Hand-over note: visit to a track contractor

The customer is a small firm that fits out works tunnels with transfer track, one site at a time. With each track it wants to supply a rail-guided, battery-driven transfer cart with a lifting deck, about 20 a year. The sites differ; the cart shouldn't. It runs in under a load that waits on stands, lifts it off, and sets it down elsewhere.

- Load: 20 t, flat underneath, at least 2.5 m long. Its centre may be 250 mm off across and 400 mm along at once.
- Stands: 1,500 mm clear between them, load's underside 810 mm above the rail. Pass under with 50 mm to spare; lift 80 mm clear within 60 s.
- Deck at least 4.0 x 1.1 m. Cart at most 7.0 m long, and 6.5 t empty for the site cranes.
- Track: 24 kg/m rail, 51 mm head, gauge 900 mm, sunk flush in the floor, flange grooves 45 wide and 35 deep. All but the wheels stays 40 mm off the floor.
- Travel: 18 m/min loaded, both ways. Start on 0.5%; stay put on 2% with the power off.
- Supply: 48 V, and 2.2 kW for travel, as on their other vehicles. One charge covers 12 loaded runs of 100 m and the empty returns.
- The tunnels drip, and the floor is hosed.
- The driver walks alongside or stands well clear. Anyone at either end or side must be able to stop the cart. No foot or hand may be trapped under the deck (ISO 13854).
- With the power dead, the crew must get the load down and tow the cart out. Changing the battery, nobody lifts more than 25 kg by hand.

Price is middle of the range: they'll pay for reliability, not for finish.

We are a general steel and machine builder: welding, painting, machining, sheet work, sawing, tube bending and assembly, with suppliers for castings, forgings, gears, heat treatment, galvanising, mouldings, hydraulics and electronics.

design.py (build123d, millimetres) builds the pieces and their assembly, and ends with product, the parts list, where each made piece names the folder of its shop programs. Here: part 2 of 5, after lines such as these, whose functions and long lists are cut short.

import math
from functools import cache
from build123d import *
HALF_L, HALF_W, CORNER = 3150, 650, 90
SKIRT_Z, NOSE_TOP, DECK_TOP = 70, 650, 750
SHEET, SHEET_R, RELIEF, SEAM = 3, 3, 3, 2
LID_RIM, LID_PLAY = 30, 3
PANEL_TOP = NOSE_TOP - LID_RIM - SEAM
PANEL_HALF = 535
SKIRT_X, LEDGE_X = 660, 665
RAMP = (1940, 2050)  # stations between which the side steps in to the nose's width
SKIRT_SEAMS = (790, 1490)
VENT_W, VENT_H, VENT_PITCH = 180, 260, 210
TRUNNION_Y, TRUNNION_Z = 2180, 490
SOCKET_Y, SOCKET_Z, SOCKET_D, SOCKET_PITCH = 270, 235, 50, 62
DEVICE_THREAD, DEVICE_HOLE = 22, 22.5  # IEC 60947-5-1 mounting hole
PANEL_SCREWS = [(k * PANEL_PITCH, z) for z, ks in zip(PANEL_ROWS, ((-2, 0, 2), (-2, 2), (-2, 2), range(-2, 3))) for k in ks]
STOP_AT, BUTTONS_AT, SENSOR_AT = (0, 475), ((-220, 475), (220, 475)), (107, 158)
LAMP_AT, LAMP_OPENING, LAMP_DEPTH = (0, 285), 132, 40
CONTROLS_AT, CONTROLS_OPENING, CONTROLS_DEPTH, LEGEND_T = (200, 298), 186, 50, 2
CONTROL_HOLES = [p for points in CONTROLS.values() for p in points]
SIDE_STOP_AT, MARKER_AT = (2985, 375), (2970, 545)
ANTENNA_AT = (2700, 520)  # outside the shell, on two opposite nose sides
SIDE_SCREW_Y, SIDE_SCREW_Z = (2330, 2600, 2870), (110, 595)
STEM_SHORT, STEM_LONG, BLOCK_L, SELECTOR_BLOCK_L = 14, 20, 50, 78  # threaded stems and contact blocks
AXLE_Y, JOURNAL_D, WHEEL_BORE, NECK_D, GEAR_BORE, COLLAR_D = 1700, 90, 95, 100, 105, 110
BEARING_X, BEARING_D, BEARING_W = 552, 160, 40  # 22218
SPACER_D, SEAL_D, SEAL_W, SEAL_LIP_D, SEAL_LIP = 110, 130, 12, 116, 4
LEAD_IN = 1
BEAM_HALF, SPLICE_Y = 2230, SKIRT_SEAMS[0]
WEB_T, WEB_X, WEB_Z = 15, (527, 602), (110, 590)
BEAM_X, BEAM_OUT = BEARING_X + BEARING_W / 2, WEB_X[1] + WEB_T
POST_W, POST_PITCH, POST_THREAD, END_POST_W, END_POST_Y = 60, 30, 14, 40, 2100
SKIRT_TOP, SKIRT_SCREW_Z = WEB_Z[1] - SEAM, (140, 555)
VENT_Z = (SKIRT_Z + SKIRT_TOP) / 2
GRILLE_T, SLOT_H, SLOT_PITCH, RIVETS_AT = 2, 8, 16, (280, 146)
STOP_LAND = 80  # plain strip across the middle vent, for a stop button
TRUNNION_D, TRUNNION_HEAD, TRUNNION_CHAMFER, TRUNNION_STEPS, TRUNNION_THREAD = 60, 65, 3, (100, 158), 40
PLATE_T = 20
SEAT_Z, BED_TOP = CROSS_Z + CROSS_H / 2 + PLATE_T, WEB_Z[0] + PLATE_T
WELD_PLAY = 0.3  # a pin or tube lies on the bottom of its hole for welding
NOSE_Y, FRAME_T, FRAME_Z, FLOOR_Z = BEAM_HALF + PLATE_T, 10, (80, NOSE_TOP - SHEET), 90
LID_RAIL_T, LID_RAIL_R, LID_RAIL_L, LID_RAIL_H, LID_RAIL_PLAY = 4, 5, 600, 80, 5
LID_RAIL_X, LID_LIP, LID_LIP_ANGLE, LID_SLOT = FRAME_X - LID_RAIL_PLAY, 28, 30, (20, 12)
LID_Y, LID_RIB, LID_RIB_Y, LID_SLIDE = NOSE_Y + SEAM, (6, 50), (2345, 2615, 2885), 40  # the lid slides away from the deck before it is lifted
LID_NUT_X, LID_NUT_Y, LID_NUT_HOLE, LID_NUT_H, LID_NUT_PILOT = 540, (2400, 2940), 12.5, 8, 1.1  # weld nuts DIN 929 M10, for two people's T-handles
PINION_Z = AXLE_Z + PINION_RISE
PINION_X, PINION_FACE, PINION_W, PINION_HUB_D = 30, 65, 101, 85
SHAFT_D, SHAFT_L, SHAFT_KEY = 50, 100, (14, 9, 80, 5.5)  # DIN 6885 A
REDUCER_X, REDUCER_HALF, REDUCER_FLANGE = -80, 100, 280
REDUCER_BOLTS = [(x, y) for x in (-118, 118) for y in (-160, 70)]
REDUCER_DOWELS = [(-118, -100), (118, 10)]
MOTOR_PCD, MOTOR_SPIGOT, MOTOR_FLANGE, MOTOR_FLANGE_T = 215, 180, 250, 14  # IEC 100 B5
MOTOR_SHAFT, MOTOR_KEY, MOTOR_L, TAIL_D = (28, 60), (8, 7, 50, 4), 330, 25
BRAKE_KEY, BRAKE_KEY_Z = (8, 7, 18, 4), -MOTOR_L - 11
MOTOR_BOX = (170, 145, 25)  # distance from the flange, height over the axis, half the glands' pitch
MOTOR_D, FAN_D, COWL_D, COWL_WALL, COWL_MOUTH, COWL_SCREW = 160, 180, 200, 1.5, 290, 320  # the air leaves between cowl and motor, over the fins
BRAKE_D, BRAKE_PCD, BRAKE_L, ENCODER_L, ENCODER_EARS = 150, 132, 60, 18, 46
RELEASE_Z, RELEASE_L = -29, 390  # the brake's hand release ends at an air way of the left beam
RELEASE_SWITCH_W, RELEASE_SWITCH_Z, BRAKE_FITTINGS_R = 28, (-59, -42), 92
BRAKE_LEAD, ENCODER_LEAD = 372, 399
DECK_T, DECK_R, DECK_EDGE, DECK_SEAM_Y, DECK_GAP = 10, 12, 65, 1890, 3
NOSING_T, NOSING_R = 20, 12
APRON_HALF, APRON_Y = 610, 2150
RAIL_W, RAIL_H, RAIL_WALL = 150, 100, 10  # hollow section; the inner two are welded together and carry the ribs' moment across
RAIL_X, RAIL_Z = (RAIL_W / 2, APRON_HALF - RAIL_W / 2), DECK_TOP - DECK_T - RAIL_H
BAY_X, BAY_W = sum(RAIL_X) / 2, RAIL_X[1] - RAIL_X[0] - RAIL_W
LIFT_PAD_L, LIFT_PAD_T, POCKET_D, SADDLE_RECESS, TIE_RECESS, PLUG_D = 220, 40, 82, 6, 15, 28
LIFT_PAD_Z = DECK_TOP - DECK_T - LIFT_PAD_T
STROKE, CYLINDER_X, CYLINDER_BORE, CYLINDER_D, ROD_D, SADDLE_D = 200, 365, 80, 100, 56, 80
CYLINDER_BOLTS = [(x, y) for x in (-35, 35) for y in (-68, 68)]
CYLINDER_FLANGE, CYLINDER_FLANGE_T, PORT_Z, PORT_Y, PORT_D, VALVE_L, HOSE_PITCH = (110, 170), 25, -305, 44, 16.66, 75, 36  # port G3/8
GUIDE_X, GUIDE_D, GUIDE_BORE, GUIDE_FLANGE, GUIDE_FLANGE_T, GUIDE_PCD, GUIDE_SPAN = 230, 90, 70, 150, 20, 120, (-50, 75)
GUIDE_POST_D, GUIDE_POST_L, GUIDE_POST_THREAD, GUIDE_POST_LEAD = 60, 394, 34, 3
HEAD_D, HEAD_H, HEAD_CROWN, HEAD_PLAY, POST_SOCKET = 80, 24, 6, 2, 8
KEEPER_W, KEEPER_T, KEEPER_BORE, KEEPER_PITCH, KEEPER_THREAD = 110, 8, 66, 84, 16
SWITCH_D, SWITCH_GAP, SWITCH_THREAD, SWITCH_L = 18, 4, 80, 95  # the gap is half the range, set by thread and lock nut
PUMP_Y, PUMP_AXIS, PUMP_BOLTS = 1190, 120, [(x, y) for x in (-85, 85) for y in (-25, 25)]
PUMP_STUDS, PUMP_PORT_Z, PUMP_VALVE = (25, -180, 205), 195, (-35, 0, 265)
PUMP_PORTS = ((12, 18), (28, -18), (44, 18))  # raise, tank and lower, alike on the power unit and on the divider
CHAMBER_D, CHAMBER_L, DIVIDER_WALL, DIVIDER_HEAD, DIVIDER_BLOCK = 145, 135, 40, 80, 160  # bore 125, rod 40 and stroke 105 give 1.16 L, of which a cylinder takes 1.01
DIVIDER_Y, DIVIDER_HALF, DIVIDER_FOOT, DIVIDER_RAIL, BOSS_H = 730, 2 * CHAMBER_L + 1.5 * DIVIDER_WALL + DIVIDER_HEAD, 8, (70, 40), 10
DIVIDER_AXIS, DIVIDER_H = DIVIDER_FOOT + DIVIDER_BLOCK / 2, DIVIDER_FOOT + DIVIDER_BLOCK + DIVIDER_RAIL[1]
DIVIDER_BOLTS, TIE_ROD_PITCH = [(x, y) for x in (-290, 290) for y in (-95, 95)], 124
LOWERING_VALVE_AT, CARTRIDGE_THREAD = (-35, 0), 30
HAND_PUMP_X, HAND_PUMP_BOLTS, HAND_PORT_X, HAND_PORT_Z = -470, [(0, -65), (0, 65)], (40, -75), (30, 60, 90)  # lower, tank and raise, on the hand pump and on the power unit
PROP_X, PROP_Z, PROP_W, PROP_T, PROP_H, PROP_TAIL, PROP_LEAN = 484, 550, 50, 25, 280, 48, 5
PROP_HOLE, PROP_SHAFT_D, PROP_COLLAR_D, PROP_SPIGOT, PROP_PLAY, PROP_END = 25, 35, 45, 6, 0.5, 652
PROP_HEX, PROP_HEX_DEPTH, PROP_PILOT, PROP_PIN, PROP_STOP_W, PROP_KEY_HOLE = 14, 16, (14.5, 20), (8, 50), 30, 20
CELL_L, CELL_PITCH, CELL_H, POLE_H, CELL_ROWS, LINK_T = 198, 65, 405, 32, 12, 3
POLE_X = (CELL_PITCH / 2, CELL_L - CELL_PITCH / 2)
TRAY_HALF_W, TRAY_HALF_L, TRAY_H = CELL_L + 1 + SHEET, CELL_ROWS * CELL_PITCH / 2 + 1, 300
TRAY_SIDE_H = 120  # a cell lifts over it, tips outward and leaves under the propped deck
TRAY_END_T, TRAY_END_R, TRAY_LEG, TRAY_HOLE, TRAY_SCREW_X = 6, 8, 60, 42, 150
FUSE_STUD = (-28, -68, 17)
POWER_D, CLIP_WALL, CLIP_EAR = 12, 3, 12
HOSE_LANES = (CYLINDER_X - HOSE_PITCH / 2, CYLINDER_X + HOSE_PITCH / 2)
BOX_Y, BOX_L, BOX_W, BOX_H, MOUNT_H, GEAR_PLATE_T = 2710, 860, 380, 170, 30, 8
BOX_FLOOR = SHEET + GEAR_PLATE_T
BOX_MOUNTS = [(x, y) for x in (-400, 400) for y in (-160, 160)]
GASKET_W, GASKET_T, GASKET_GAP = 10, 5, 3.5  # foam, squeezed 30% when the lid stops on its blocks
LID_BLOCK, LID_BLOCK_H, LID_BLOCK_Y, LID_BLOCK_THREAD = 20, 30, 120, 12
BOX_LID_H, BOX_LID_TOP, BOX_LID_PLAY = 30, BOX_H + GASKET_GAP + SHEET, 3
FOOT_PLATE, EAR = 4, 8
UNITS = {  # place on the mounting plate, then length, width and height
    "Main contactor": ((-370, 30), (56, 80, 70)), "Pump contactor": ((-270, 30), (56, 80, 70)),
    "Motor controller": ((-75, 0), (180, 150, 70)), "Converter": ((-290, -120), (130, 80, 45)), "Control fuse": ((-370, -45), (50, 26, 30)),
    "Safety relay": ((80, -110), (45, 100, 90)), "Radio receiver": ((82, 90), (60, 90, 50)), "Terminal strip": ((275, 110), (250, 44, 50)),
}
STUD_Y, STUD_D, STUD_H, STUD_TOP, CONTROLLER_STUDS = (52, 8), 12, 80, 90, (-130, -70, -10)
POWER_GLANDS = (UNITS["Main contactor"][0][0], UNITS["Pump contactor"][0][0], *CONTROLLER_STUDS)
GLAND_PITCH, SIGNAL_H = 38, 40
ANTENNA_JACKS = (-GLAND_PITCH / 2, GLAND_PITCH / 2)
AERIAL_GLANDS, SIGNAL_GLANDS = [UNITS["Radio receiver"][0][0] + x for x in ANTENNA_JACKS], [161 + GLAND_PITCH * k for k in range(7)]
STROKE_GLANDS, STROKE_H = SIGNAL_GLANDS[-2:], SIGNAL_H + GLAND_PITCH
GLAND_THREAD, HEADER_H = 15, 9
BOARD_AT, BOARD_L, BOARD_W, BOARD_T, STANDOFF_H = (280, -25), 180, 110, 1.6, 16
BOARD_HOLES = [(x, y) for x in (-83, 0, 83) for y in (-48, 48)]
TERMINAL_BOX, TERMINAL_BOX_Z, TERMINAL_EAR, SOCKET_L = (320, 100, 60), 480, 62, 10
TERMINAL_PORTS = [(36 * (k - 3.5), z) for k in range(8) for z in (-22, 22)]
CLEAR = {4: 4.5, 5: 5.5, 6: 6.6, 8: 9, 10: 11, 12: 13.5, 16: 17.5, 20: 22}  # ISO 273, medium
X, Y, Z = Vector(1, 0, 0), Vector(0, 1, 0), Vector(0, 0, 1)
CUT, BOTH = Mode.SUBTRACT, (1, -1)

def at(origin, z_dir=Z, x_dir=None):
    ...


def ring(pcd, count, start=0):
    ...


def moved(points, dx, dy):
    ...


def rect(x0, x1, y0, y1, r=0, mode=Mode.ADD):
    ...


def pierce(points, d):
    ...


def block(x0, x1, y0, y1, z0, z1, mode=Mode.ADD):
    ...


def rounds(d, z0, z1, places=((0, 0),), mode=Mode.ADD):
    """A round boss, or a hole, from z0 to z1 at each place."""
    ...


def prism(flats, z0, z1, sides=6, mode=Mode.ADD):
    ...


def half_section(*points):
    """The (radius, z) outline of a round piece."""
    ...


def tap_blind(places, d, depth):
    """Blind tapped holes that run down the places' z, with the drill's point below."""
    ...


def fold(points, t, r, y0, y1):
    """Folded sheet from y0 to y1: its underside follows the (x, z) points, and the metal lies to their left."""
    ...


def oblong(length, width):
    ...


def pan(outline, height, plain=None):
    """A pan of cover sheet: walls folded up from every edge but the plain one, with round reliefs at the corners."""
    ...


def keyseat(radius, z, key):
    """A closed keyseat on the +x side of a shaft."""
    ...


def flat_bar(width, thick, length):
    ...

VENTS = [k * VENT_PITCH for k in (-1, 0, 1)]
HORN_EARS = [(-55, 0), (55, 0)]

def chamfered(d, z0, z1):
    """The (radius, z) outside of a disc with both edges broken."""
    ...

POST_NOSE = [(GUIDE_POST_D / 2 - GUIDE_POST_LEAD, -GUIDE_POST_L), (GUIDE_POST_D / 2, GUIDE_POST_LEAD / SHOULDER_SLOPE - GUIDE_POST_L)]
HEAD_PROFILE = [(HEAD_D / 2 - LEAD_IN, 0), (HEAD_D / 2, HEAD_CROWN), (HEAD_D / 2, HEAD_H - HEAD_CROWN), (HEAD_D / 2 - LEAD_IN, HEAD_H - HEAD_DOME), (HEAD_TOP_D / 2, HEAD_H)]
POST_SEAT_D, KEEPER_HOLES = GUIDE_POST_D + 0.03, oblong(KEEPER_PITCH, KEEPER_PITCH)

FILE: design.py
@cache
def make_guide_post():
    """Its two bushes hold it upright, and it meets the deck only by its head."""
    with BuildPart() as p:
        revolve(half_section((0, -GUIDE_POST_L), *POST_NOSE, (GUIDE_POST_D / 2, 0), (0, 0)), Axis.Z)
        tap_blind([(0, 0, 0)], 20, GUIDE_POST_THREAD)
    return p.part


@cache
def make_post_head():
    """Crowned, and loose in the lift pad's pocket: it passes side loads, but no bending."""
    r = POST_SEAT_D / 2
    with BuildPart() as p:
        revolve(half_section((0, POST_SOCKET), (r, POST_SOCKET), (r, LEAD_IN), (r + LEAD_IN, 0), *HEAD_PROFILE, (0, HEAD_H)), Axis.Z)
        rounds(20, 0, HEAD_H, mode=CUT)  # M20
    return p.part


@cache
def make_post_keeper():
    with BuildPart() as p:
        with BuildSketch():
            RectangleRounded(KEEPER_W, KEEPER_W, 10)
            Circle(KEEPER_BORE / 2, mode=CUT)
            pierce(KEEPER_HOLES, CLEAR[8])
        extrude(amount=KEEPER_T)
    return p.part


# ---------------------------------------------------------------- Service props
LEAN = math.radians(PROP_LEAN)
PROP_SHAFT_L, PROP_COLLAR_END = PROP_END - PROP_X, WEB_X[0] - PROP_PLAY - PROP_X
PROP_SPIGOT_D, PROP_PIN_Z = PROP_HOLE - WELD_PLAY, BEAM_OUT + PROP_PLAY + PROP_PIN[0] / 2 - PROP_X
PROP_PIN_AT = at((PROP_SHAFT_D / 2, 0, PROP_PIN_Z), X)
PROP_STOP_H = WEB_Z[1] - PROP_Z - PROP_W / 2
PROP_STOP_Y = PROP_W / 2 / math.cos(LEAN) + (WEB_Z[1] - PROP_Z) * math.tan(LEAN)  # from the shaft to the face on which the raised prop leans


@cache
def make_prop():
    """Stowed, its tail lies under the stop; raised, it leans on the stop past upright, with its tip level."""
    tip = [(-(PROP_H + side * PROP_W / 2 * math.sin(LEAN)) / math.cos(LEAN), side * PROP_W / 2) for side in BOTH]
    with BuildPart() as p:
        with BuildSketch():
            Polygon(*tip, (PROP_TAIL, -PROP_W / 2), (PROP_TAIL, PROP_W / 2), align=None)
            Circle(PROP_HOLE / 2, mode=CUT)
        extrude(amount=PROP_T)
    return p.part


@cache
def make_prop_shaft():
    """Runs in both webs; a 14 hex key turns it from outside, through the vent skirt."""
    pilot_d, pilot_depth = PROP_PILOT
    with BuildPart() as p:
        revolve(half_section((0, -PROP_SPIGOT), *chamfered(PROP_SPIGOT_D, -PROP_SPIGOT, 0)[:2], (PROP_SPIGOT_D / 2, PROP_T), (PROP_COLLAR_D / 2, PROP_T), (PROP_COLLAR_D / 2, PROP_COLLAR_END),
                             (PROP_SHAFT_D / 2, PROP_COLLAR_END), *chamfered(PROP_SHAFT_D, 0, PROP_SHAFT_L)[2:], (pilot_d / 2, PROP_SHAFT_L), (pilot_d / 2, PROP_SHAFT_L - pilot_depth),
                             (0, PROP_SHAFT_L - pilot_depth - 0.18 * pilot_d)), Axis.Z)
        prism(PROP_HEX, PROP_SHAFT_L - PROP_HEX_DEPTH, PROP_SHAFT_L, mode=CUT)
        rounds(PROP_PIN[0], -PROP_SHAFT_D, 0, [PROP_PIN_AT], CUT)
    return p.part


@cache
def make_prop_stop():
    return flat_bar(PROP_STOP_W, PROP_STOP_H, WEB_X[0] - PROP_X)


# ---------------------------------------------------------------- Deck
DECK_PROFILE = [(-HALF_W, DECK_EDGE), (-HALF_W, 0), (HALF_W, 0), (HALF_W, DECK_EDGE)]
DECK_PLATE_L, DECK_END_Y = DECK_SEAM_Y - DECK_GAP / 2, (DECK_SEAM_Y + DECK_GAP / 2, BEAM_HALF)
SADDLE_AT, GUIDE_AT = (CYLINDER_X - BAY_X, 0), (GUIDE_X - BAY_X, 0)
HOIST_AT, KEEPER_SCREWS = (0, 0), moved(KEEPER_HOLES, *GUIDE_AT)
LIFT_POCKETS = ((SADDLE_AT, SADDLE_RECESS), (GUIDE_AT, HEAD_H + HEAD_PLAY))
DECK_PLUGS = [(side * (BAY_X + x), AXLE_Y) for side in BOTH for x, _ in (SADDLE_AT, HOIST_AT)]


@cache
def make_deck_plate():
    # Two halves, butt-welded in the middle, since laser and brake take 3000
    with BuildPart() as p:
        fold(DECK_PROFILE, DECK_T, DECK_R, 0, DECK_PLATE_L)
        rounds(PLUG_D, 0, DECK_T, DECK_PLUGS, CUT)  # over tie screws and hoist threads, plugged flush
    return p.part


@cache
def make_deck_end_plate():
    with BuildPart() as p:
        fold(DECK_PROFILE, DECK_T, DECK_R, 0, DECK_END_Y[1] - DECK_END_Y[0])
    return p.part


def nosing_outline():
    with BuildSketch() as s:
        rect(-HALF_W, HALF_W, 0, DECK_EDGE)
        fillet(s.vertices().group_by(Axis.Y)[-1], DECK_R + DECK_T)
        fillet(s.vertices().group_by(Axis.Y)[0], NOSING_R + 2)
    return s.sketch


@cache
def make_deck_nosing():
    with BuildPart() as p:
        extrude(nosing_outline(), NOSING_T)
        fillet(p.edges().group_by(Axis.Z)[-1], NOSING_R)
    return p.part


@cache
def make_deck_apron():
    with BuildPart() as p:
        with BuildSketch():
            rect(-APRON_HALF, APRON_HALF, 0, RAIL_H)
            pierce([(side * x, RAIL_H - 32) for side in BOTH for x in RAIL_X], 20)  # vents of the rails
        extrude(amount=PLATE_T)
    return p.part


@cache
def make_deck_rail():
    with BuildPart() as p:
        with BuildSketch():
            RectangleRounded(RAIL_W, RAIL_H, 1.5 * RAIL_WALL)
            RectangleRounded(RAIL_W - 2 * RAIL_WALL, RAIL_H - 2 * RAIL_WALL, 0.5 * RAIL_WALL, mode=CUT)
        extrude(amount=APRON_Y, both=True)
    return p.part


@cache
def make_deck_rib():
    with BuildPart() as p:
        with BuildSketch() as s:
            rect(-BAY_W / 2, BAY_W / 2, 0, RAIL_H)
            chamfer(s.vertices().group_by(Axis.Y)[-1], 12)  # clears the rails' welds
        extrude(amount=WEB_T)
    return p.part


@cache
def make_lift_pad():
    """Lies face down: pockets for the cylinder's saddle and the post's head, and a thread by which a crane takes the deck off"""
    with BuildPart() as p:
        block(-BAY_W / 2, BAY_W / 2, -LIFT_PAD_L / 2, LIFT_PAD_L / 2, 0, LIFT_PAD_T)
        for place, depth in LIFT_POCKETS:
            rounds(POCKET_D, LIFT_PAD_T - depth, LIFT_PAD_T, [place], CUT)
            with Locations((*place, LIFT_PAD_T - LEAD_IN / 2)):
                Cone(POCKET_D / 2, POCKET_D / 2 + LEAD_IN, LEAD_IN, mode=CUT)
        rounds(CLEAR[16], 0, LIFT_PAD_T, [SADDLE_AT], CUT)
        rounds(PLUG_D, 0, TIE_RECESS, [SADDLE_AT], CUT)
        rounds(20, 0, LIFT_PAD_T, [HOIST_AT], CUT)  # M20 for a hoist ring
        tap_blind([(x, y, LIFT_PAD_T) for x, y in KEEPER_SCREWS], 8, KEEPER_THREAD)
    return p.part


# ---------------------------------------------------------------- Battery tray
TRAY_PROFILE = [(-TRAY_HALF_W, TRAY_SIDE_H), (-TRAY_HALF_W, 0), (TRAY_HALF_W, 0), (TRAY_HALF_W, TRAY_SIDE_H)]
TRAY_END_HALF, TRAY_END_PROFILE = TRAY_HALF_W + 8, [(0, TRAY_LEG), (0, 0), (TRAY_H, 0)]


@cache
def make_battery_tray():
    with BuildPart() as p:
        fold(TRAY_PROFILE, SHEET, SHEET_R, -TRAY_HALF_L, TRAY_HALF_L)
    return p.part


@cache
def make_tray_end():
    with BuildPart() as p:
        fold(TRAY_END_PROFILE, TRAY_END_T, TRAY_END_R, -TRAY_END_HALF, TRAY_END_HALF)
        rounds(CLEAR[10], 0, TRAY_END_T, [at((0, side * TRAY_SCREW_X, TRAY_HOLE), X) for side in BOTH], CUT)
    return p.part


# ---------------------------------------------------------------- Covers
NOSE_L = HALF_L - BEAM_HALF
LID_HALF, LID_L = HALF_W + LID_PLAY, HALF_L - LID_Y + LID_PLAY
LID_OUTLINE = [(-LID_HALF, 0), (LID_HALF, 0), (LID_HALF, LID_L - CORNER), (LID_HALF - CORNER, LID_L), (CORNER - LID_HALF, LID_L), (-LID_HALF, LID_L - CORNER)]
LID_NUTS = [(side * LID_NUT_X, y - LID_Y) for side in BOTH for y in LID_NUT_Y]
LID_RAIL_PROFILE = [(0, 0), (LID_RAIL_H, 0), (LID_RAIL_H + LID_LIP * math.cos(math.radians(LID_LIP_ANGLE)), LID_LIP * math.sin(math.radians(LID_LIP_ANGLE)))]
LID_RAIL_SLOTS = [(FRAME_Z[1] - SIDE_SCREW_Z[1], y - SIDE_SCREW_Y[1]) for y in SIDE_SCREW_Y]
SIDE_PROFILE = [(0, 0), (NOSE_L - CORNER, 0), (NOSE_L, CORNER), (NOSE_L, HALF_W - PANEL_HALF - SEAM)]
STEP = HALF_W - SKIRT_X
WHEEL_SKIRT_PROFILE = [(SKIRT_SEAMS[1] + SEAM / 2 - BEAM_HALF, STEP), (RAMP[0] - BEAM_HALF, STEP), (RAMP[1] - BEAM_HALF, 0), (-SEAM, 0)]
VENT_HALF = (SKIRT_SEAMS[1] - SKIRT_SEAMS[0]) / 2
RIVET_HOLES = [(i * RIVETS_AT[0], VENT_Z + j * RIVETS_AT[1]) for i in (-1, 0, 1) for j in BOTH]
SOCKET_SCREWS = oblong(SOCKET_PITCH, SOCKET_PITCH)
LAMP_POCKET, CONTROL_POCKET = ((oblong(size + 2 * SHEET, size + 2 * SHEET), depth + SHEET) for size, depth in ((LAMP_OPENING, LAMP_DEPTH), (CONTROLS_OPENING, CONTROLS_DEPTH)))


@cache
def make_nose_lid():
    """Lies on the side and end frames, and its rim locates it."""
    with BuildPart() as p:
        pan(LID_OUTLINE, LID_RIM, plain=0)
        rounds(LID_NUT_HOLE, 0, SHEET, LID_NUTS, CUT)  # over the lifting threads, plugged flush
    return p.part


@cache
def make_lid_rail():
    """Its lip leads the lid in. The nose sides' top screws are tight in the side frame, and their tips lock the lid by these slots"""
    with BuildPart() as p:
        fold(LID_RAIL_PROFILE, LID_RAIL_T, LID_RAIL_R, -LID_RAIL_L / 2, LID_RAIL_L / 2)
        with BuildSketch():
            with Locations(*LID_RAIL_SLOTS):
                SlotOverall(*LID_SLOT, rotation=90)
        extrude(amount=LID_RAIL_T, mode=CUT)
    return p.part


@cache
def make_lid_rib():
    """Lets a person stand on the lid"""
    return flat_bar(*LID_RIB, 2 * (LID_RAIL_X - LID_RAIL_T))


def end_panel(openings):
    with BuildPart() as p:
        with BuildSketch():
            rect(-PANEL_HALF, PANEL_HALF, SKIRT_Z, PANEL_TOP)
            pierce(PANEL_SCREWS, CLEAR[8])
            pierce([STOP_AT, *BUTTONS_AT, SENSOR_AT], DEVICE_HOLE)
            for centre, size in openings:
                with Locations(centre):
                    RectangleRounded(size, size, 2, mode=CUT)
        extrude(amount=SHEET)
    return p.part


@cache
def make_front_panel():
    return end_panel([(LAMP_AT, LAMP_OPENING), (CONTROLS_AT, CONTROLS_OPENING)])


@cache
def make_rear_panel():
    return end_panel([(LAMP_AT, LAMP_OPENING)])  # as the front, without the controls


@cache
def make_lamp_pocket():
    with BuildPart() as p:
        pan(*LAMP_POCKET)
        rounds(DEVICE_HOLE, 0, SHEET, mode=CUT)
    return p.part


@cache
def make_control_pocket():
    with BuildPart() as p:
        pan(*CONTROL_POCKET)
        rounds(DEVICE_HOLE, 0, SHEET, CONTROL_HOLES, CUT)
    return p.part


@cache
def make_control_plate():
    with BuildPart() as p:
        with BuildSketch():
            RectangleRounded(CONTROLS_OPENING - 2 * SHEET_R - 1, CONTROLS_OPENING - 2 * SHEET_R - 1, 3)
            pierce(CONTROL_HOLES, DEVICE_HOLE)
        extrude(amount=LEGEND_T)
    return p.part


@cache
def make_nose_side():
    with BuildPart() as p:
        fold(SIDE_PROFILE, SHEET, SHEET_R, SKIRT_Z, PANEL_TOP)
        rounds(CLEAR[8], 0, SHEET, [(y - BEAM_HALF, z) for y in SIDE_SCREW_Y for z in SIDE_SCREW_Z], CUT)
        rounds(DEVICE_HOLE, 0, SHEET, moved([SIDE_STOP_AT, MARKER_AT], -BEAM_HALF, 0), CUT)
    return p.part


@cache
def make_mirrored_nose_side():
    with BuildPart() as p:
        mirror(make_nose_side(), about=Plane.XZ)
        rounds(DEVICE_HOLE, 0, SHEET, [(ANTENNA_AT[0] - BEAM_HALF, -ANTENNA_AT[1])], CUT)
    return p.part


@cache
def make_wheel_skirt():
    with BuildPart() as p:
        fold(WHEEL_SKIRT_PROFILE, SHEET, SHEET_R, SKIRT_Z, SKIRT_TOP)
        rounds(CLEAR[8], STEP, SHEET, [(y - BEAM_HALF, z) for y in (SKIRT_SEAMS[1] + POST_PITCH / 2, END_POST_Y) for z in SKIRT_SCREW_Z], CUT)
        rounds(TRUNNION_HEAD + 3, 0, SHEET, [(TRUNNION_Y - BEAM_HALF, TRUNNION_Z)], CUT)
    return p.part


@cache
def make_mirrored_wheel_skirt():
    with BuildPart() as p:
        mirror(make_wheel_skirt(), about=Plane.XZ)
    return p.part


@cache
def make_vent_skirt():
    with BuildPart() as p:
        with BuildSketch():
            rect(SEAM / 2 - VENT_HALF, VENT_HALF - SEAM / 2, SKIRT_Z, SKIRT_TOP)
            with Locations([(y, VENT_Z) for y in VENTS]):
                RectangleRounded(VENT_W, VENT_H, 8, mode=CUT)
            rect(-VENT_PITCH / 2, VENT_PITCH / 2, VENT_Z - STOP_LAND / 2, VENT_Z + STOP_LAND / 2)
            pierce([(0, VENT_Z)], DEVICE_HOLE)
            pierce([(end * (VENT_HALF - POST_PITCH / 2), z) for end in BOTH for z in SKIRT_SCREW_Z], CLEAR[8])
            pierce(RIVET_HOLES, 4.2)
            pierce([(0, PROP_Z)], PROP_KEY_HOLE)  # for the prop's key
        extrude(amount=SHEET)
    return p.part


@cache
def make_vent_grille():
    with BuildPart() as p:
        with BuildSketch():
            with Locations((0, VENT_Z)):
                RectangleRounded(2 * VENT_PITCH + VENT_W + 24, VENT_H + 56, 5)
                with GridLocations(VENT_PITCH, SLOT_PITCH, len(VENTS), VENT_H // SLOT_PITCH - 1):
                    SlotOverall(VENT_W - 16, SLOT_H, mode=CUT)
            rect(-VENT_PITCH / 2, VENT_PITCH / 2, VENT_Z - STOP_LAND / 2, VENT_Z + STOP_LAND / 2)
            pierce([(0, VENT_Z)], DEVICE_HOLE)
            pierce(RIVET_HOLES, 4.2)
        extrude(amount=GRILLE_T)
    return p.part


@cache
def make_centre_skirt():
    with BuildPart() as p:
        with BuildSketch():
            rect(SEAM / 2 - SKIRT_SEAMS[0], SKIRT_SEAMS[0] - SEAM / 2, SKIRT_Z, SKIRT_TOP)
            pierce([(end * y, z) for end in BOTH for y in (POST_PITCH / 2, SKIRT_SEAMS[0] - POST_PITCH / 2) for z in SKIRT_SCREW_Z], CLEAR[8])
            pierce([(SOCKET_Y, SOCKET_Z)], SOCKET_D + 2)
            pierce(moved(SOCKET_SCREWS, SOCKET_Y, SOCKET_Z), CLEAR[5])
        extrude(amount=SHEET)
    return p.part


# ---------------------------------------------------------------- Electrical box
def unit_ears(name):
    length, width, _ = UNITS[name][1]
    return [(side * (length / 2 + EAR), y) for side in BOTH for y in ((-width / 3, width / 3) if width > 100 else (0,))]


UNIT_SCREWS = [p for name, (place, _) in UNITS.items() for p in moved(unit_ears(name), *place)]
STANDOFFS = moved(BOARD_HOLES, *BOARD_AT)
BOX_LID_L, BOX_LID_W = (size + 2 * (SHEET + SHEET_R + BOX_LID_PLAY) for size in (BOX_L + 2 * LID_BLOCK, BOX_W))
LID_BLOCKS = oblong(BOX_L + LID_BLOCK, 2 * LID_BLOCK_Y)  # outside the gasket
GLANDS = {20: [at((x, BOX_W / 2, BOX_FLOOR + STUD_H), Y) for x in POWER_GLANDS],
          16: [at((x, BOX_W / 2, BOX_FLOOR + z), Y) for row, z in ((AERIAL_GLANDS + SIGNAL_GLANDS, SIGNAL_H), (STROKE_GLANDS, STROKE_H)) for x in row]}


@cache
def make_electrical_box():
    # Its corners and their reliefs are welded tight, and the mounts are bedded in sealant
    with BuildPart() as p:
        pan(oblong(BOX_L, BOX_W), BOX_H)
        rounds(CLEAR[8], 0, SHEET, BOX_MOUNTS, CUT)
        for d, places in GLANDS.items():
            rounds(d + 0.5, -SHEET, 0, places, CUT)
    return p.part


@cache
def make_lid_block():
    with BuildPart() as p:
        Box(LID_BLOCK, LID_BLOCK, LID_BLOCK_H, align=(Align.CENTER, Align.CENTER, Align.MAX))
        tap_blind([(0, 0, 0)], 6, LID_BLOCK_THREAD)
    return p.part


@cache
def make_mounting_plate():
    with BuildPart() as p:
        with BuildSketch():
            RectangleRounded(BOX_L - 20, BOX_W - 20, 8)
            pierce(BOX_MOUNTS, CLEAR[8])
            pierce(UNIT_SCREWS, 5)  # M5
            pierce(STANDOFFS, 4)  # M4
        extrude(amount=GEAR_PLATE_T)
    return p.part


@cache
def make_box_lid():
    with BuildPart() as p:
        pan(oblong(BOX_LID_L, BOX_LID_W), BOX_LID_H)
        rounds(CLEAR[6], 0, SHEET, LID_BLOCKS, CUT)
    return p.part


@cache
def make_control_board():
    with BuildPart() as p:
        with BuildSketch():
            RectangleRounded(BOARD_L, BOARD_W, 3)
            pierce(BOARD_HOLES, 4.3)
        extrude(amount=BOARD_T)
    return p.part


# ---------------------------------------------------------------- Bought: fasteners
@cache
def make_cap_screw(d, length):
    head, key = {4: (7, 3), 5: (8.5, 4), 6: (10, 5), 8: (13, 6), 10: (16, 8), 12: (18, 10), 16: (24, 14), 20: (30, 17)}[d]
    with BuildPart() as p:
        rounds(d, -length, 0)
        rounds(head, 0, d)
        prism(key, 0.45 * d, d, mode=CUT)
    return p.part


@cache
def make_button_screw(d, length):
    head, high, key = {5: (9.5, 2.75, 3), 6: (10.5, 3.3, 4), 8: (14, 4.4, 5)}[d]
    with BuildPart() as p:
        with BuildSketch(Plane.XZ):
            with BuildLine():
                Polyline((0.62 * key, high), (0, high), (0, -length), (d / 2, -length), (d / 2, 0), (head / 2, 0), (head / 2, 0.15 * high))
                RadiusArc((head / 2, 0.15 * high), (0.62 * key, high), -0.7 * head)
            make_face()
        revolve(axis=Axis.Z)
        prism(key, 0.4 * high, high, mode=CUT)
    return p.part


@cache
def make_hex_bolt(d, length):
    flats, high = {10: (16, 6.4), 12: (18, 7.5), 16: (24, 10)}[d]
    with BuildPart() as p:
        rounds(d, -length, 0)
        prism(flats, 0, high)
    return p.part


@cache
def make_nut(d, flats, high):
    with BuildPart() as p:
        prism(flats, 0, high)
        rounds(d, 0, high, mode=CUT)
    return p.part


@cache
def make_lock_nut():
    with BuildPart() as p:
        prism(8, 0, 4.7)
        revolve(half_section((0, 4.7), (3.75, 4.7), (3.2, 6.2), (0, 6.2)), Axis.Z)  # collar round the nylon insert
        rounds(5, 0, 6.2, mode=CUT)
    return p.part


@cache
def make_pin(d, z0, z1, hole=0):
    with BuildPart() as p:
        rounds(d, z0, z1)
        if hole:
            rounds(hole, z0, z1, mode=CUT)
    return p.part


@cache
def make_rivet():
    with BuildPart() as p:
        grip = SHEET + GRILLE_T
        revolve(half_section((0, -grip - 2.4), (2, -grip - 1.8), (3.5, -grip), (2, -grip), (2, 0), (3.5, 0), (2, 1.8), (0, 2.4)), Axis.Z)
    return p.part


@cache
def make_key(width, height, length, _depth):
    with BuildPart() as p:
        with BuildSketch():
            SlotOverall(length, width)
        extrude(amount=height)
    return p.part


@cache
def make_gland(d, way):
    with BuildPart() as p:
        rounds(d, -GLAND_THREAD, 0)
        prism(d + 4, 0, 4)
        rounds(d - 1, 4, 6)
        prism(d + 4, 6, 18)
        rounds(d, 18, 24)
        rounds(way, -GLAND_THREAD, 24, mode=CUT)
    return p.part


@cache
def make_edge_bush(hole):
    """Soft, and 0.6 over the hole that it lines."""
    with BuildPart() as p:
        rounds(hole + 6, 0, 4)
        rounds(hole + 0.6, -15, 0)
        rounds(hole - 6, -15, 4, mode=CUT)
        fillet(p.edges().group_by(Axis.Z)[-1], 2)
    return p.part

@cache
def make_clip(d):
    """Holds a cable or hose that runs along y; its ear is on +x."""
    axis = at((0, 0, d / 2 + CLIP_WALL), Y)
    with BuildPart() as p:
        block(0, d / 2 + CLIP_EAR + 10, -10, 10, 0, FOOT_PLATE)
        rounds(d + 2 * CLIP_WALL, -10, 10, [axis])
        rounds(d + 0.4, -10, 10, [axis], CUT)
        rounds(CLEAR[8], 0, FOOT_PLATE, [(d / 2 + CLIP_EAR, 0)], CUT)
    return p.part


@cache
def make_box_gasket():
    with BuildPart() as p:
        with BuildSketch():
            Rectangle(BOX_L, BOX_W)
            Rectangle(BOX_L - 2 * GASKET_W, BOX_W - 2 * GASKET_W, mode=CUT)
        extrude(amount=GASKET_T)
    return p.part


@cache
def make_standoff():
    with BuildPart() as p:
        prism(7, 0, STANDOFF_H)
        rounds(4, -6, 0)
        rounds(4, STANDOFF_H - 10, STANDOFF_H, mode=CUT)
    return p.part


@cache
def make_rubber_mount():
    with BuildPart() as p:
        rounds(40, 0, MOUNT_H)
        rounds(8, -FRAME_T, 0)
        rounds(8, MOUNT_H - 12, MOUNT_H, mode=CUT)
    return p.part


@cache
def make_thread_plug():
    with BuildPart() as p:
        rounds(24, -14, 0)
        prism(10, -8, 0, mode=CUT)
    return p.part


@cache
def make_lid_nut():
    with BuildPart() as p:
        add(make_nut(10, 17, LID_NUT_H))
        rounds(LID_NUT_HOLE - 0.05, -LID_NUT_PILOT, 0)  # centring collar
        rounds(10, -LID_NUT_PILOT, 0, mode=CUT)
    return p.part


@cache
def make_lid_plug():
    with BuildPart() as p:
        rounds(LID_NUT_HOLE - 0.5, LID_NUT_PILOT, SHEET)
        rounds(10, -LID_NUT_H, LID_NUT_PILOT)
        prism(5, -2, SHEET, mode=CUT)
    return p.part


@cache
def make_grease_nipple():
    with BuildPart() as p:
        rounds(8, -6, 0)
        prism(9, 0, 4)
        revolve(half_section((0, 4), (2.2, 4), (2.2, 6), (3.2, 8), (2, 11), (0, 11)), Axis.Z)
    return p.part


# ---------------------------------------------------------------- Bought: bearings and drive
@cache
def make_bearing_outer():
    with BuildPart() as p:
        rounds(BEARING_D, 0, BEARING_W)
        rounds(112.1, 0, BEARING_W, mode=CUT)
        rounds(140, 0, 3, mode=CUT)
        rounds(140, BEARING_W - 3, BEARING_W, mode=CUT)
    return p.part


@cache
def make_lip_seal():
    inner, outer = SPACER_D / 2, SEAL_D / 2
    with BuildPart() as p:
        revolve(half_section((inner, 0), (outer, 0), (outer, SEAL_W), (outer - 2.5, SEAL_W), (outer - 2.5, 2.5), (inner + 3, 2.5), (inner + 3, 9), (inner, 9)), Axis.Z)
    return p.part


MOTOR_HOLES, BRAKE_HOLES = ring(MOTOR_PCD, 4, 45), ring(BRAKE_PCD, 3, 60)
ENCODER_HOLES = [(0, side * ENCODER_EARS) for side in BOTH]
ENCODER_SET = at((TAIL_D / 2 + 5, 0, -ENCODER_L - 3.5), X)
FAN_SET = Rot(0, 0, 20) * at((TAIL_D / 2 + 8, 0, -12), X)  # between two blades
COWL_SCREWS = [at((x, y, -COWL_SCREW), Vector(x, y)) for x, y in ring(COWL_D, 3)]
INPUT_FACE = at((0, -REDUCER_FLANGE, 0), Y, Z)
REDUCER_SOLE = BED_TOP - PINION_Z


@cache
def make_reducer_case():
    """Origin where the input and output shafts cross."""
    with BuildPart() as p:
        with BuildSketch(Plane.YZ) as s:
            rect(-220, 100, REDUCER_SOLE, 110)
            fillet(s.vertices().group_by(Axis.Y)[-1], 30)
        extrude(amount=REDUCER_HALF, both=True)
        block(-135, 135, -190, 100, REDUCER_SOLE, REDUCER_SOLE + 26)  # feet
        rounds(130, -REDUCER_HALF - 6, REDUCER_HALF + 6, [at((0, 0, 0), X)])
        rounds(140, 0, 65, [INPUT_FACE])
        rounds(MOTOR_FLANGE, 0, 20, [INPUT_FACE])
        with BuildSketch(Plane.YZ):
            rect(-208, 88, REDUCER_SOLE + 14, 98, 18)
        extrude(amount=REDUCER_HALF - 12, both=True, mode=CUT)
        rounds(60.1, -REDUCER_HALF + 2, REDUCER_HALF + 6, [at((0, 0, 0), X)], CUT)
        rounds(45.1, 0, 75, [INPUT_FACE], CUT)
        rounds(85.1, 24.9, 55.1, [INPUT_FACE], CUT)
        rounds(MOTOR_SPIGOT + 0.04, 0, 5, [INPUT_FACE], CUT)
        rounds(12, 0, 20, [INPUT_FACE * Pos(*hole) for hole in MOTOR_HOLES], CUT)
        rounds(16, REDUCER_SOLE, REDUCER_SOLE + 26, REDUCER_BOLTS, CUT)
        rounds(12, REDUCER_SOLE, REDUCER_SOLE + 26, REDUCER_DOWELS, CUT)
    return p.part


@cache
def make_reducer_output():
    shoulder = PINION_X - REDUCER_X
    with BuildPart() as p:
        rounds(60, 3 - REDUCER_HALF, shoulder)
        rounds(SHAFT_D, shoulder, shoulder + SHAFT_L)
        rounds(75, 12.1 - REDUCER_HALF, REDUCER_HALF - 12.1)
        rounds(160, -25, 25)  # last-stage wheel
        keyseat(SHAFT_D / 2, shoulder + SHAFT_L / 2, SHAFT_KEY)
        rounds(16, shoulder + SHAFT_L - 36, shoulder + SHAFT_L, mode=CUT)
    return p.part


@cache
def make_reducer_input():
    """Origin on the motor's flange."""
    with BuildPart() as p:
        revolve(half_section((0, 5), (22.5, 5), (22.5, 72.1), (30, 72.1), (30, 82), (17, 82), (17, 165), (32, 165), (20, 199), (0, 199)), Axis.Z)
        rounds(85, 25, 55)  # locating bearing
        rounds(MOTOR_SHAFT[0], 0, MOTOR_SHAFT[1] + 2, mode=CUT)
        block(0, MOTOR_SHAFT[0] / 2 + 3.3, -MOTOR_KEY[0] / 2, MOTOR_KEY[0] / 2, 0, MOTOR_SHAFT[1], CUT)
    return p.part


@cache
def make_motor_stator():
    """Origin on the flange; the terminal box is on +x."""
    back, high, apart = MOTOR_BOX
    with BuildPart() as p:
        rounds(MOTOR_FLANGE, -MOTOR_FLANGE_T, 0)
        rounds(MOTOR_SPIGOT, 0, 4)
        rounds(MOTOR_D, -MOTOR_L, 0)
        with BuildSketch(Plane.XY.offset(-MOTOR_L)):
            with PolarLocations(COWL_D / 2 - 10, len(COWL_SCREWS)):
                Rectangle(30, 14)  # lugs for the cowl
            Circle(COWL_D / 2 - COWL_WALL, mode=Mode.INTERSECT)
        extrude(amount=20)
        with BuildSketch(Plane.XY.offset(30 - MOTOR_L)):
            with PolarLocations(85, 24, 7.5):
                Rectangle(16, 4)  # cooling fins
        extrude(amount=MOTOR_L - 90)
        block(70, high + 25, -50, 50, -back - 55, -back + 55)
        rounds(24, -62, -50, [at((high, 0, -back + side * apart), Y) for side in BOTH])
        rounds(111, 25 - MOTOR_L, -35, mode=CUT)
        rounds(30.1, -MOTOR_L, 4, mode=CUT)
        rounds(CLEAR[12], -MOTOR_FLANGE_T, 0, MOTOR_HOLES, CUT)
        rounds(6, -MOTOR_L, 14 - MOTOR_L, BRAKE_HOLES, CUT)
        rounds(5, -12, 0, COWL_SCREWS, CUT)
    return p.part


@cache
def make_motor_rotor():
    with BuildPart() as p:
        rounds(MOTOR_SHAFT[0], 0, MOTOR_SHAFT[1])
        rounds(30, -MOTOR_L - 1, 0)
        rounds(TAIL_D, -MOTOR_L - 110, -MOTOR_L)
        rounds(40, 25.1 - MOTOR_L, -35.1)
        rounds(110, -230, -60)  # armature
        rounds(70, -285, -240)  # commutator
        keyseat(MOTOR_SHAFT[0] / 2, MOTOR_SHAFT[1] / 2 + 2, MOTOR_KEY)
        keyseat(TAIL_D / 2, BRAKE_KEY_Z, BRAKE_KEY)
    return p.part


@cache
def make_brake_hub():
    """The brake's pieces have their origin on the motor's end shield."""
    with BuildPart() as p:
        prism(42, -21, -1)
        rounds(TAIL_D - 0.02, -21, 0, mode=CUT)
        block(0, TAIL_D / 2 + 3.3, -BRAKE_KEY[0] / 2, BRAKE_KEY[0] / 2, -21, 0, CUT)
    return p.part


@cache
def make_brake_disc():
    with BuildPart() as p:
        rounds(115, -10, 0)
        prism(42.1, -10, 0, mode=CUT)
    return p.part


@cache
def make_brake_plate():
    with BuildPart() as p:
        rounds(BRAKE_D, -20, -10)
        rounds(60, -20, -10, mode=CUT)
        rounds(12.1, -20, -10, BRAKE_HOLES, CUT)
    return p.part


@cache
def make_brake_magnet():
    with BuildPart() as p:
        rounds(BRAKE_D, -BRAKE_L, -20.3)
        rounds(12, -21, 0, BRAKE_HOLES)  # distance sleeves
        rounds(9, -21, -20, ring(100, 6))  # spring ends
        block(BRAKE_D / 2 - 5, BRAKE_FITTINGS_R, -RELEASE_SWITCH_W / 2, RELEASE_SWITCH_W / 2, RELEASE_SWITCH_Z[0], RELEASE_Z - 7)  # terminals of coil and release switch
        rounds(56, -BRAKE_L, 0, mode=CUT)
        rounds(CLEAR[6], -BRAKE_L, 0, BRAKE_HOLES, CUT)
        rounds(4, -BRAKE_L, 12 - BRAKE_L, ENCODER_HOLES, CUT)
    return p.part


@cache
def make_brake_lever():
    """A yoke on two pivots of the magnet body; it draws the pressure plate back, and locks there for towing."""
    inner, handle = BRAKE_D / 2 + 2, at((0, 0, RELEASE_Z), -Y)
    with BuildPart() as p:
        with BuildSketch(Plane.XY.offset(RELEASE_Z - 5)):
            Circle(inner + 6)
            Circle(inner, mode=CUT)
            rect(-BRAKE_D, BRAKE_D, 8, BRAKE_D, mode=CUT)
        extrude(amount=10)
        rounds(8, BRAKE_D / 2, inner + 3, [at((0, 0, RELEASE_Z), X * side) for side in BOTH])
        rounds(10, inner + 3, RELEASE_L, [handle])
        rounds(25, RELEASE_L - 60, RELEASE_L, [handle])
    return p.part


@cache
def make_release_switch():
    """On the magnet body's rim; the yoke presses its plunger as soon as the hand release leaves its rest."""
    with BuildPart() as p:
        block(-RELEASE_SWITCH_W / 2, RELEASE_SWITCH_W / 2, -BRAKE_FITTINGS_R, 5 - BRAKE_D / 2, *RELEASE_SWITCH_Z)
        rounds(BRAKE_D, -BRAKE_L, 0, mode=CUT)
        rounds(5, RELEASE_SWITCH_Z[1], RELEASE_Z - 5, [(0, -BRAKE_D / 2 - 5)])  # plunger
    return p.part


@cache
def make_encoder_body():
    with BuildPart() as p:
        rounds(72, -ENCODER_L, 0)
        block(-7, 7, -ENCODER_EARS - 7, ENCODER_EARS + 7, -3, 0)
        rounds(36.1, -ENCODER_L, 0, mode=CUT)
        rounds(CLEAR[4], -3, 0, ENCODER_HOLES, CUT)
    return p.part


@cache
def make_encoder_ring():
    with BuildPart() as p:
        rounds(36, -ENCODER_L - 7, 0)
        rounds(TAIL_D + 0.04, -ENCODER_L - 7, 0, mode=CUT)
        rounds(4, -6, 1, [ENCODER_SET], CUT)
    return p.part


@cache
def make_motor_fan():
    with BuildPart() as p:
        rounds(44, -22, 0)
        rounds(BRAKE_D, -3, 0)
        with BuildSketch():
            with PolarLocations((FAN_D / 2 + 21) / 2, 9):
                Rectangle(FAN_D / 2 - 21, 2.5)
        extrude(amount=-22)
        rounds(TAIL_D + 0.04, -22, 0, mode=CUT)
        rounds(6, -9, 2, [FAN_SET], CUT)
    return p.part


@cache
def make_fan_cowl():
    """Origin on the motor's flange."""
    with BuildPart() as p:
        rounds(COWL_D, -MOTOR_L - 125, -COWL_MOUTH)
        rounds(COWL_D - 2 * COWL_WALL, COWL_WALL - MOTOR_L - 125, -COWL_MOUTH, mode=CUT)
        block(-6, 6, -COWL_D, 0, RELEASE_Z - MOTOR_L - 12, -COWL_MOUTH, CUT)  # slot for the hand release
        rounds(22, -MOTOR_L - 125, -MOTOR_L, ring(60, 6) + ring(120, 12), CUT)
        rounds(CLEAR[5], -4, 1, COWL_SCREWS, CUT)
        rounds(12, 0, COWL_D, [at((0, 0, -z), X) for z in (BRAKE_LEAD, ENCODER_LEAD)], CUT)
    return p.part


# ---------------------------------------------------------------- Bought: hydraulics
PISTON_TOP, BARREL_FLOOR, BARREL_END = -225, -290, -320
SADDLE_TOP, TIE_THREAD = LIFT_PAD_Z + SADDLE_RECESS - SEAT_Z, 28
PORT = at((0, PORT_Y, PORT_Z), Y, X)
TRANSDUCER = at((0, CYLINDER_FLANGE[1] / 2, CYLINDER_FLANGE_T / 2), Y, X)


@cache
def make_cylinder_barrel():
    """Origin under the flange. Both ports lie in one flat of the base, and a drilling in the wall leads up to the rod side."""
    head, drilling = PISTON_TOP + STROKE, Rot(0, 0, -20)
    with BuildPart() as p:
        with BuildSketch():
            RectangleRounded(*CYLINDER_FLANGE, 12)
            pierce(CYLINDER_BOLTS, CLEAR[12])
        extrude(amount=CYLINDER_FLANGE_T)
        rounds(CYLINDER_D, BARREL_END, 0)
        rounds(90, 0, 45)  # gland with rod seal and wiper
        rounds(15, 0, SOCKET_L, [TRANSDUCER])  # keyed M12 socket of the stroke transducer
        rounds(CYLINDER_BORE, BARREL_FLOOR, head, mode=CUT)
        rounds(ROD_D + 0.1, BARREL_FLOOR, 45, mode=CUT)
        block(-CYLINDER_D, CYLINDER_D, PORT_Y, CYLINDER_D, BARREL_END, BARREL_FLOOR, CUT)
        rounds(PORT_D, -15, 0, [PORT], CUT)
        rounds(8, -PORT_Y - 3, 0, [PORT], CUT)
        rounds(10, PORT_Z - 5, BARREL_FLOOR, mode=CUT)
        rounds(5, PORT_Z, head, [drilling * Pos(0, (CYLINDER_BORE + CYLINDER_D) / 4)], CUT)
        rounds(4, 0, (CYLINDER_BORE + CYLINDER_D) / 4, [drilling * at((0, 0, head - 3), Y)], CUT)
    return p.part


@cache
def make_cylinder_rod():
    with BuildPart() as p:
        rounds(CYLINDER_BORE - 0.1, PISTON_TOP - 60, PISTON_TOP)
        rounds(ROD_D, PISTON_TOP, SADDLE_TOP)
        rounds(SADDLE_D, SADDLE_TOP - 35, SADDLE_TOP)  # captive saddle: it tilts 3 degrees and floats 3 each way, so the rod takes no side load
        rounds(16, SADDLE_TOP - TIE_THREAD, SADDLE_TOP, mode=CUT)
    return p.part


@cache
def make_load_valve():
    """Held on the barrel's flat by a hollow bolt, so no hose lies between it and the load."""
    with BuildPart() as p:
        rounds(PORT_D, -12, 0)
        block(-22, 22, -14, 14, 0, 8)
        block(-35, 35, -20, 20, 8, VALVE_L - 15)
        rounds(22, -45, 45, [at((0, 0, 34), Y)])  # two cartridges
        rounds(19, 8, VALVE_L, [(side * HOSE_PITCH / 2, 0) for side in BOTH])
        rounds(8, -12, 34, mode=CUT)
    return p.part


@cache
def make_power_unit():
    axis, (valve_x, _, valve_top) = at((0, 0, PUMP_AXIS), Y), PUMP_VALVE
    with BuildPart() as p:
        block(-105, 105, -45, 45, 0, 8)  # foot
        block(-65, 65, -45, 45, 8, PUMP_AXIS + 65)  # manifold with pump and relief valve
        rounds(125, -265, -45, [axis])  # motor
        rounds(200, 45, 365, [axis])  # tank
        rounds(45, PUMP_AXIS, PUMP_AXIS + 125, [(-50, 290)])  # filler
        rounds(STUD_D, PUMP_AXIS, PUMP_STUDS[2], [(side * PUMP_STUDS[0], PUMP_STUDS[1]) for side in BOTH])
        rounds(22, PUMP_AXIS, PUMP_PORT_Z, PUMP_PORTS)
        rounds(20, 0, -HAND_PORT_X[1], [at((0, 0, z), -X) for z in HAND_PORT_Z])
        block(valve_x - 23, valve_x + 23, -40, 40, PUMP_AXIS, valve_top)  # directional valve
        rounds(38, -95, 95, [at((valve_x, 0, valve_top - 22), Y)])  # its two coils
        rounds(196, 50, 362, [axis], CUT)
        rounds(CLEAR[10], 0, 8, PUMP_BOLTS, CUT)
    return p.part


@cache
def make_flow_divider():
    """Four equal chambers in a row along x, with their pistons on one rod. The manifold rail on top carries the valves, and leads to the ports in both heads."""
    half, (rail_w, rail_h), axis = DIVIDER_BLOCK / 2, DIVIDER_RAIL, at((0, 0, DIVIDER_AXIS), X, Y)
    with BuildPart() as p:
        rounds(CHAMBER_D, -DIVIDER_HALF, DIVIDER_HALF, [axis])
        with GridLocations(CHAMBER_L + DIVIDER_WALL, 0, 3, 1):
            block(-DIVIDER_WALL / 2, DIVIDER_WALL / 2, -half, half, DIVIDER_FOOT, DIVIDER_H - rail_h)
        with Locations(*TWICE):
            block(DIVIDER_HALF - DIVIDER_HEAD, DIVIDER_HALF, -half, half, DIVIDER_FOOT, DIVIDER_H - rail_h)
            block(DIVIDER_HALF - 140, DIVIDER_HALF, -110, 110, 0, DIVIDER_FOOT)
            rounds(22, -half - BOSS_H, half + BOSS_H, [at((x, 0, DIVIDER_AXIS), Y) for x in HOSE_LANES])
        tie_rods = on([axis], oblong(TIE_ROD_PITCH, TIE_ROD_PITCH))
        rounds(20, -DIVIDER_HALF - 16, DIVIDER_HALF + 16, tie_rods)
        block(-DIVIDER_HALF, DIVIDER_HALF, -rail_w / 2, rail_w / 2, DIVIDER_H - rail_h, DIVIDER_H)
        with GridLocations(CHAMBER_L + DIVIDER_WALL, 0, 4, 1):
            rounds(26, DIVIDER_H, DIVIDER_H + 35)  # each chamber's relief and make-up valve
        rounds(22, DIVIDER_H, DIVIDER_H + BOSS_H, PUMP_PORTS)
        rounds(20, DIVIDER_H - CARTRIDGE_THREAD - 2, DIVIDER_H, [LOWERING_VALVE_AT], CUT)  # M20 x 1.5
        rounds(CLEAR[10], 0, DIVIDER_FOOT, DIVIDER_BOLTS, CUT)
    return p.part


@cache
def make_lowering_valve():
    """Sits in the divider's common port, and meters all the oil that comes down."""
    with BuildPart() as p:
        rounds(20, -CARTRIDGE_THREAD, 0)
        prism(24, 0, 14)
        rounds(20, 14, 50)  # spring cap
    return p.part


@cache
def make_hand_pump():
    """With the vent skirt off, its lever and the knob of its valve are reached through the left beam's air way; it raises and lowers the deck without power."""
    socket, knob = at((0, 0, VENT_Z - BED_TOP), X), at((0, 34, 165), X)
    with BuildPart() as p:
        block(-30, 30, -80, 80, 0, 8)
        block(-30, 30, -30, 48, 8, 110)
        rounds(26, 110, VENT_Z - BED_TOP)
        rounds(28, -40, 30, [socket])
        rounds(20, -40, -15, [socket], CUT)
        block(-25, 25, 20, 48, 110, 182)  # hand valve: raise, hold, lower
        rounds(10, -35, 0, [knob])
        rounds(30, -50, -35, [knob])
        rounds(20, 0, HAND_PORT_X[0], [at((0, 0, z), X) for z in HAND_PORT_Z])
        rounds(CLEAR[10], 0, 8, HAND_PUMP_BOLTS, CUT)
    return p.part


@cache
def make_stroke_switch():
    """Origin in the sensing face."""
    with BuildPart() as p:
        rounds(SWITCH_D, 0, SWITCH_THREAD)
        rounds(15, SWITCH_THREAD, SWITCH_L)
    return p.part


# ---------------------------------------------------------------- Bought: battery and switchgear
CELL_POLES = [(side * (POLE_X[1] - POLE_X[0]) / 2, 0) for side in BOTH]
LUG_L, LUG_Z = 45, 9


@cache
def make_cell():
    with BuildPart() as p:
        Box(CELL_L - 1, CELL_PITCH - 1, CELL_H, align=(Align.CENTER, Align.CENTER, Align.MIN))
        chamfer(p.edges().group_by(Axis.Z)[0], 4)
        rounds(24, CELL_H, CELL_H + POLE_H, CELL_POLES)
        rounds(36, CELL_H, CELL_H + 22)  # vent plug
        rounds(10, CELL_H + POLE_H - 22, CELL_H + POLE_H, CELL_POLES, CUT)
    return p.part


@cache
def make_cell_link():
    with BuildPart() as p:
        with BuildSketch():
            SlotCenterToCenter(CELL_PITCH, 25)
            pierce([(side * CELL_PITCH / 2, 0) for side in BOTH], CLEAR[10])
        extrude(amount=LINK_T)
    return p.part


@cache
def make_cable_lug():
    with BuildPart() as p:
        block(-11, 11, -24, 12, 0, LINK_T)
        rounds(16, 20, LUG_L, [at((0, 0, LUG_Z), -Y)])
        rounds(CLEAR[10], 0, LINK_T, mode=CUT)
    return p.part


@cache
def make_main_fuse():
    """Bolted on the plus pole, so that no cable is unfused."""
    x, y, z = FUSE_STUD
    with BuildPart() as p:
        block(-11, 11, -24, 12, 0, LINK_T)
        block(-16, 16, y - z, -20, 0, 2 * z)
        rounds(STUD_D, 0, -x, [at((0, y, z), -X)])
        rounds(CLEAR[10], 0, LINK_T, mode=CUT)
    return p.part


SKIRT_UNIT_DEPTH, SKIRT_UNIT_STUD, PILOT_AT = 60, 14, (0, 18)


def skirt_unit():
    with BuildSketch() as s:
        RectangleRounded(80, 80, 8)
        pierce(SOCKET_SCREWS, CLEAR[5])
    extrude(s.sketch, 3)
    rounds(SOCKET_D, 15 - SKIRT_UNIT_DEPTH, 0)
    rounds(STUD_D, -SKIRT_UNIT_DEPTH, 0, [(side * SKIRT_UNIT_STUD, 0) for side in BOTH])


@cache
def make_charging_socket():
    with BuildPart() as p:
        skirt_unit()
        rounds(58, 3, 7)  # cap
        rounds(9, -SKIRT_UNIT_DEPTH, 0, [PILOT_AT])  # pilot contact
    return p.part


@cache
def make_isolator():
    with BuildPart() as p:
        skirt_unit()
        rounds(40, 3, 6)
        block(-6, 6, -26, 26, 3, 18)  # handle
    return p.part


def switchgear(name):
    """The case of a unit in the electrical box, on its foot."""
    length, width, height = UNITS[name][1]
    block(-length / 2, length / 2, -width / 2, width / 2, 0, height)
    block(-length / 2 - EAR - 6, length / 2 + EAR + 6, -width / 2, width / 2, 0, FOOT_PLATE)
    rounds(CLEAR[5], 0, FOOT_PLATE, unit_ears(name), CUT)
    return length, width, height


@cache
def make_contactor():
    with BuildPart() as p:
        switchgear("Main contactor")
        rounds(STUD_D, 0, STUD_TOP, [(0, y - UNITS["Main contactor"][0][1]) for y in STUD_Y])
    return p.part


@cache
def make_motor_controller():
    studs = [*((x, STUD_Y[0]) for x in CONTROLLER_STUDS), (CONTROLLER_STUDS[0], STUD_Y[1])]
    with BuildPart() as p:
        _, width, height = switchgear("Motor controller")
        rounds(STUD_D, 0, STUD_TOP, moved(studs, *(-v for v in UNITS["Motor controller"][0])))
        with GridLocations(14, 0, 7, 1):
            block(-28, -22, -width / 2, -15, height - 12, height, CUT)  # fins
    return p.part


@cache
def make_converter():
    with BuildPart() as p:
        _, width, height = switchgear("Converter")
        with GridLocations(12, 0, 5, 1):
            block(-3, 3, -width / 2, width / 2, height - 10, height, CUT)  # fins
    return p.part


@cache
def make_control_fuse():
    with BuildPart() as p:
        _, _, height = switchgear("Control fuse")
        block(-9, 9, -6, 6, height, height + 10)
    return p.part


@cache
def make_safety_relay():
    with BuildPart() as p:
        length, _, height = switchgear("Safety relay")
        block(-length / 2, length / 2, -12, 12, height, height + 12)
    return p.part


@cache
def make_radio_receiver():
    with BuildPart() as p:
        _, width, _ = switchgear("Radio receiver")
        rounds(12, 0, width / 2 + 8, [at((x, 0, SIGNAL_H), Y) for x in ANTENNA_JACKS])
    return p.part


@cache
def make_terminal_strip():
    with BuildPart() as p:
        _, width, height = switchgear("Terminal strip")
        with GridLocations(10, 0, 24, 1):
            block(-0.5, 0.5, -width / 2, width / 2, height - 4, height, CUT)
    return p.part


@cache
def make_terminal_box():
    length, height, depth = TERMINAL_BOX
    with BuildPart() as p:
        block(-length / 2, length / 2, -height / 2, height / 2, 0, depth)
        block(-30, 30, -TERMINAL_EAR - 12, TERMINAL_EAR + 12, 0, FOOT_PLATE)
        rounds(15, depth, depth + SOCKET_L, TERMINAL_PORTS)  # keyed M12 sockets
        rounds(22, 0, length / 2 + SOCKET_L, [at((0, 0, depth / 2), X)])
        rounds(CLEAR[8], 0, FOOT_PLATE, [(0, side * TERMINAL_EAR) for side in BOTH], CUT)
    return p.part


HORN_H = 60


@cache
def make_horn():
    with BuildPart() as p:
        block(-68, 68, -14, 14, 0, FOOT_PLATE)
        revolve(half_section((0, 0), (30, 0), (44, 20), (44, 40), (20, HORN_H), (0, HORN_H)), Axis.Z)
        rounds(CLEAR[8], 0, FOOT_PLATE, HORN_EARS, CUT)
    return p.part


# ---------------------------------------------------------------- Bought: panel devices, with the panel's face at z = 0
def device(d, high, stem):
    rounds(d, 0, high)
    rounds(DEVICE_THREAD, -stem, 0)


@cache
def make_stop_collar():
    with BuildPart() as p:
        device(32, 14, STEM_SHORT)
        rounds(18, 4, 14, mode=CUT)
    return p.part


@cache
def make_stop_button():
    with BuildPart() as p:
        rounds(50, 18, 31)
        fillet(p.edges().sort_by(Axis.Z)[-1], 8)
        rounds(18, 4, 18)
    return p.part


@cache
def make_button_bezel():
    with BuildPart() as p:
        with BuildSketch():
            RectangleRounded(60, 60, 4)
        extrude(amount=9)
        block(-21, 21, -21, 21, 4, 9, CUT)
        rounds(DEVICE_THREAD, -STEM_SHORT, 0)
    return p.part


@cache
def make_button_ring():
    with BuildPart() as p:
        block(-21, 21, -21, 21, 4, 8)
        rounds(27, 4, 8, mode=CUT)
    return p.part


@cache
def make_button_cap():
    with BuildPart() as p:
        rounds(27, 4, 14)
        fillet(p.edges().sort_by(Axis.Z)[-1], 3)
    return p.part


@cache
def make_contact_block():
    with BuildPart() as p:
        rounds(30, -14, 0)
        block(-15, 15, -20, 20, -BLOCK_L, -14)
        rounds(DEVICE_THREAD, -13, 0, mode=CUT)
    return p.part


@cache
def make_selector_block():
    """Two decks of two contacts: three close in local mode, and one in radio mode."""
    with BuildPart() as p:
        add(make_contact_block())
        block(-14, 14, -19, 19, -SELECTOR_BLOCK_L, -BLOCK_L)
    return p.part


@cache
def make_warning_lamp():
    half = LAMP_OPENING / 2 - 4
    with BuildPart() as p:
        block(-half, half, -half, half, 0, 28)
        with GridLocations(40, 40, 3, 3):
            block(-18, 18, -18, 18, 28, 31)  # lens fields
        chamfer(p.edges().group_by(Axis.Z)[-1], 2)
        rounds(DEVICE_THREAD, -STEM_LONG, 0)
    return p.part
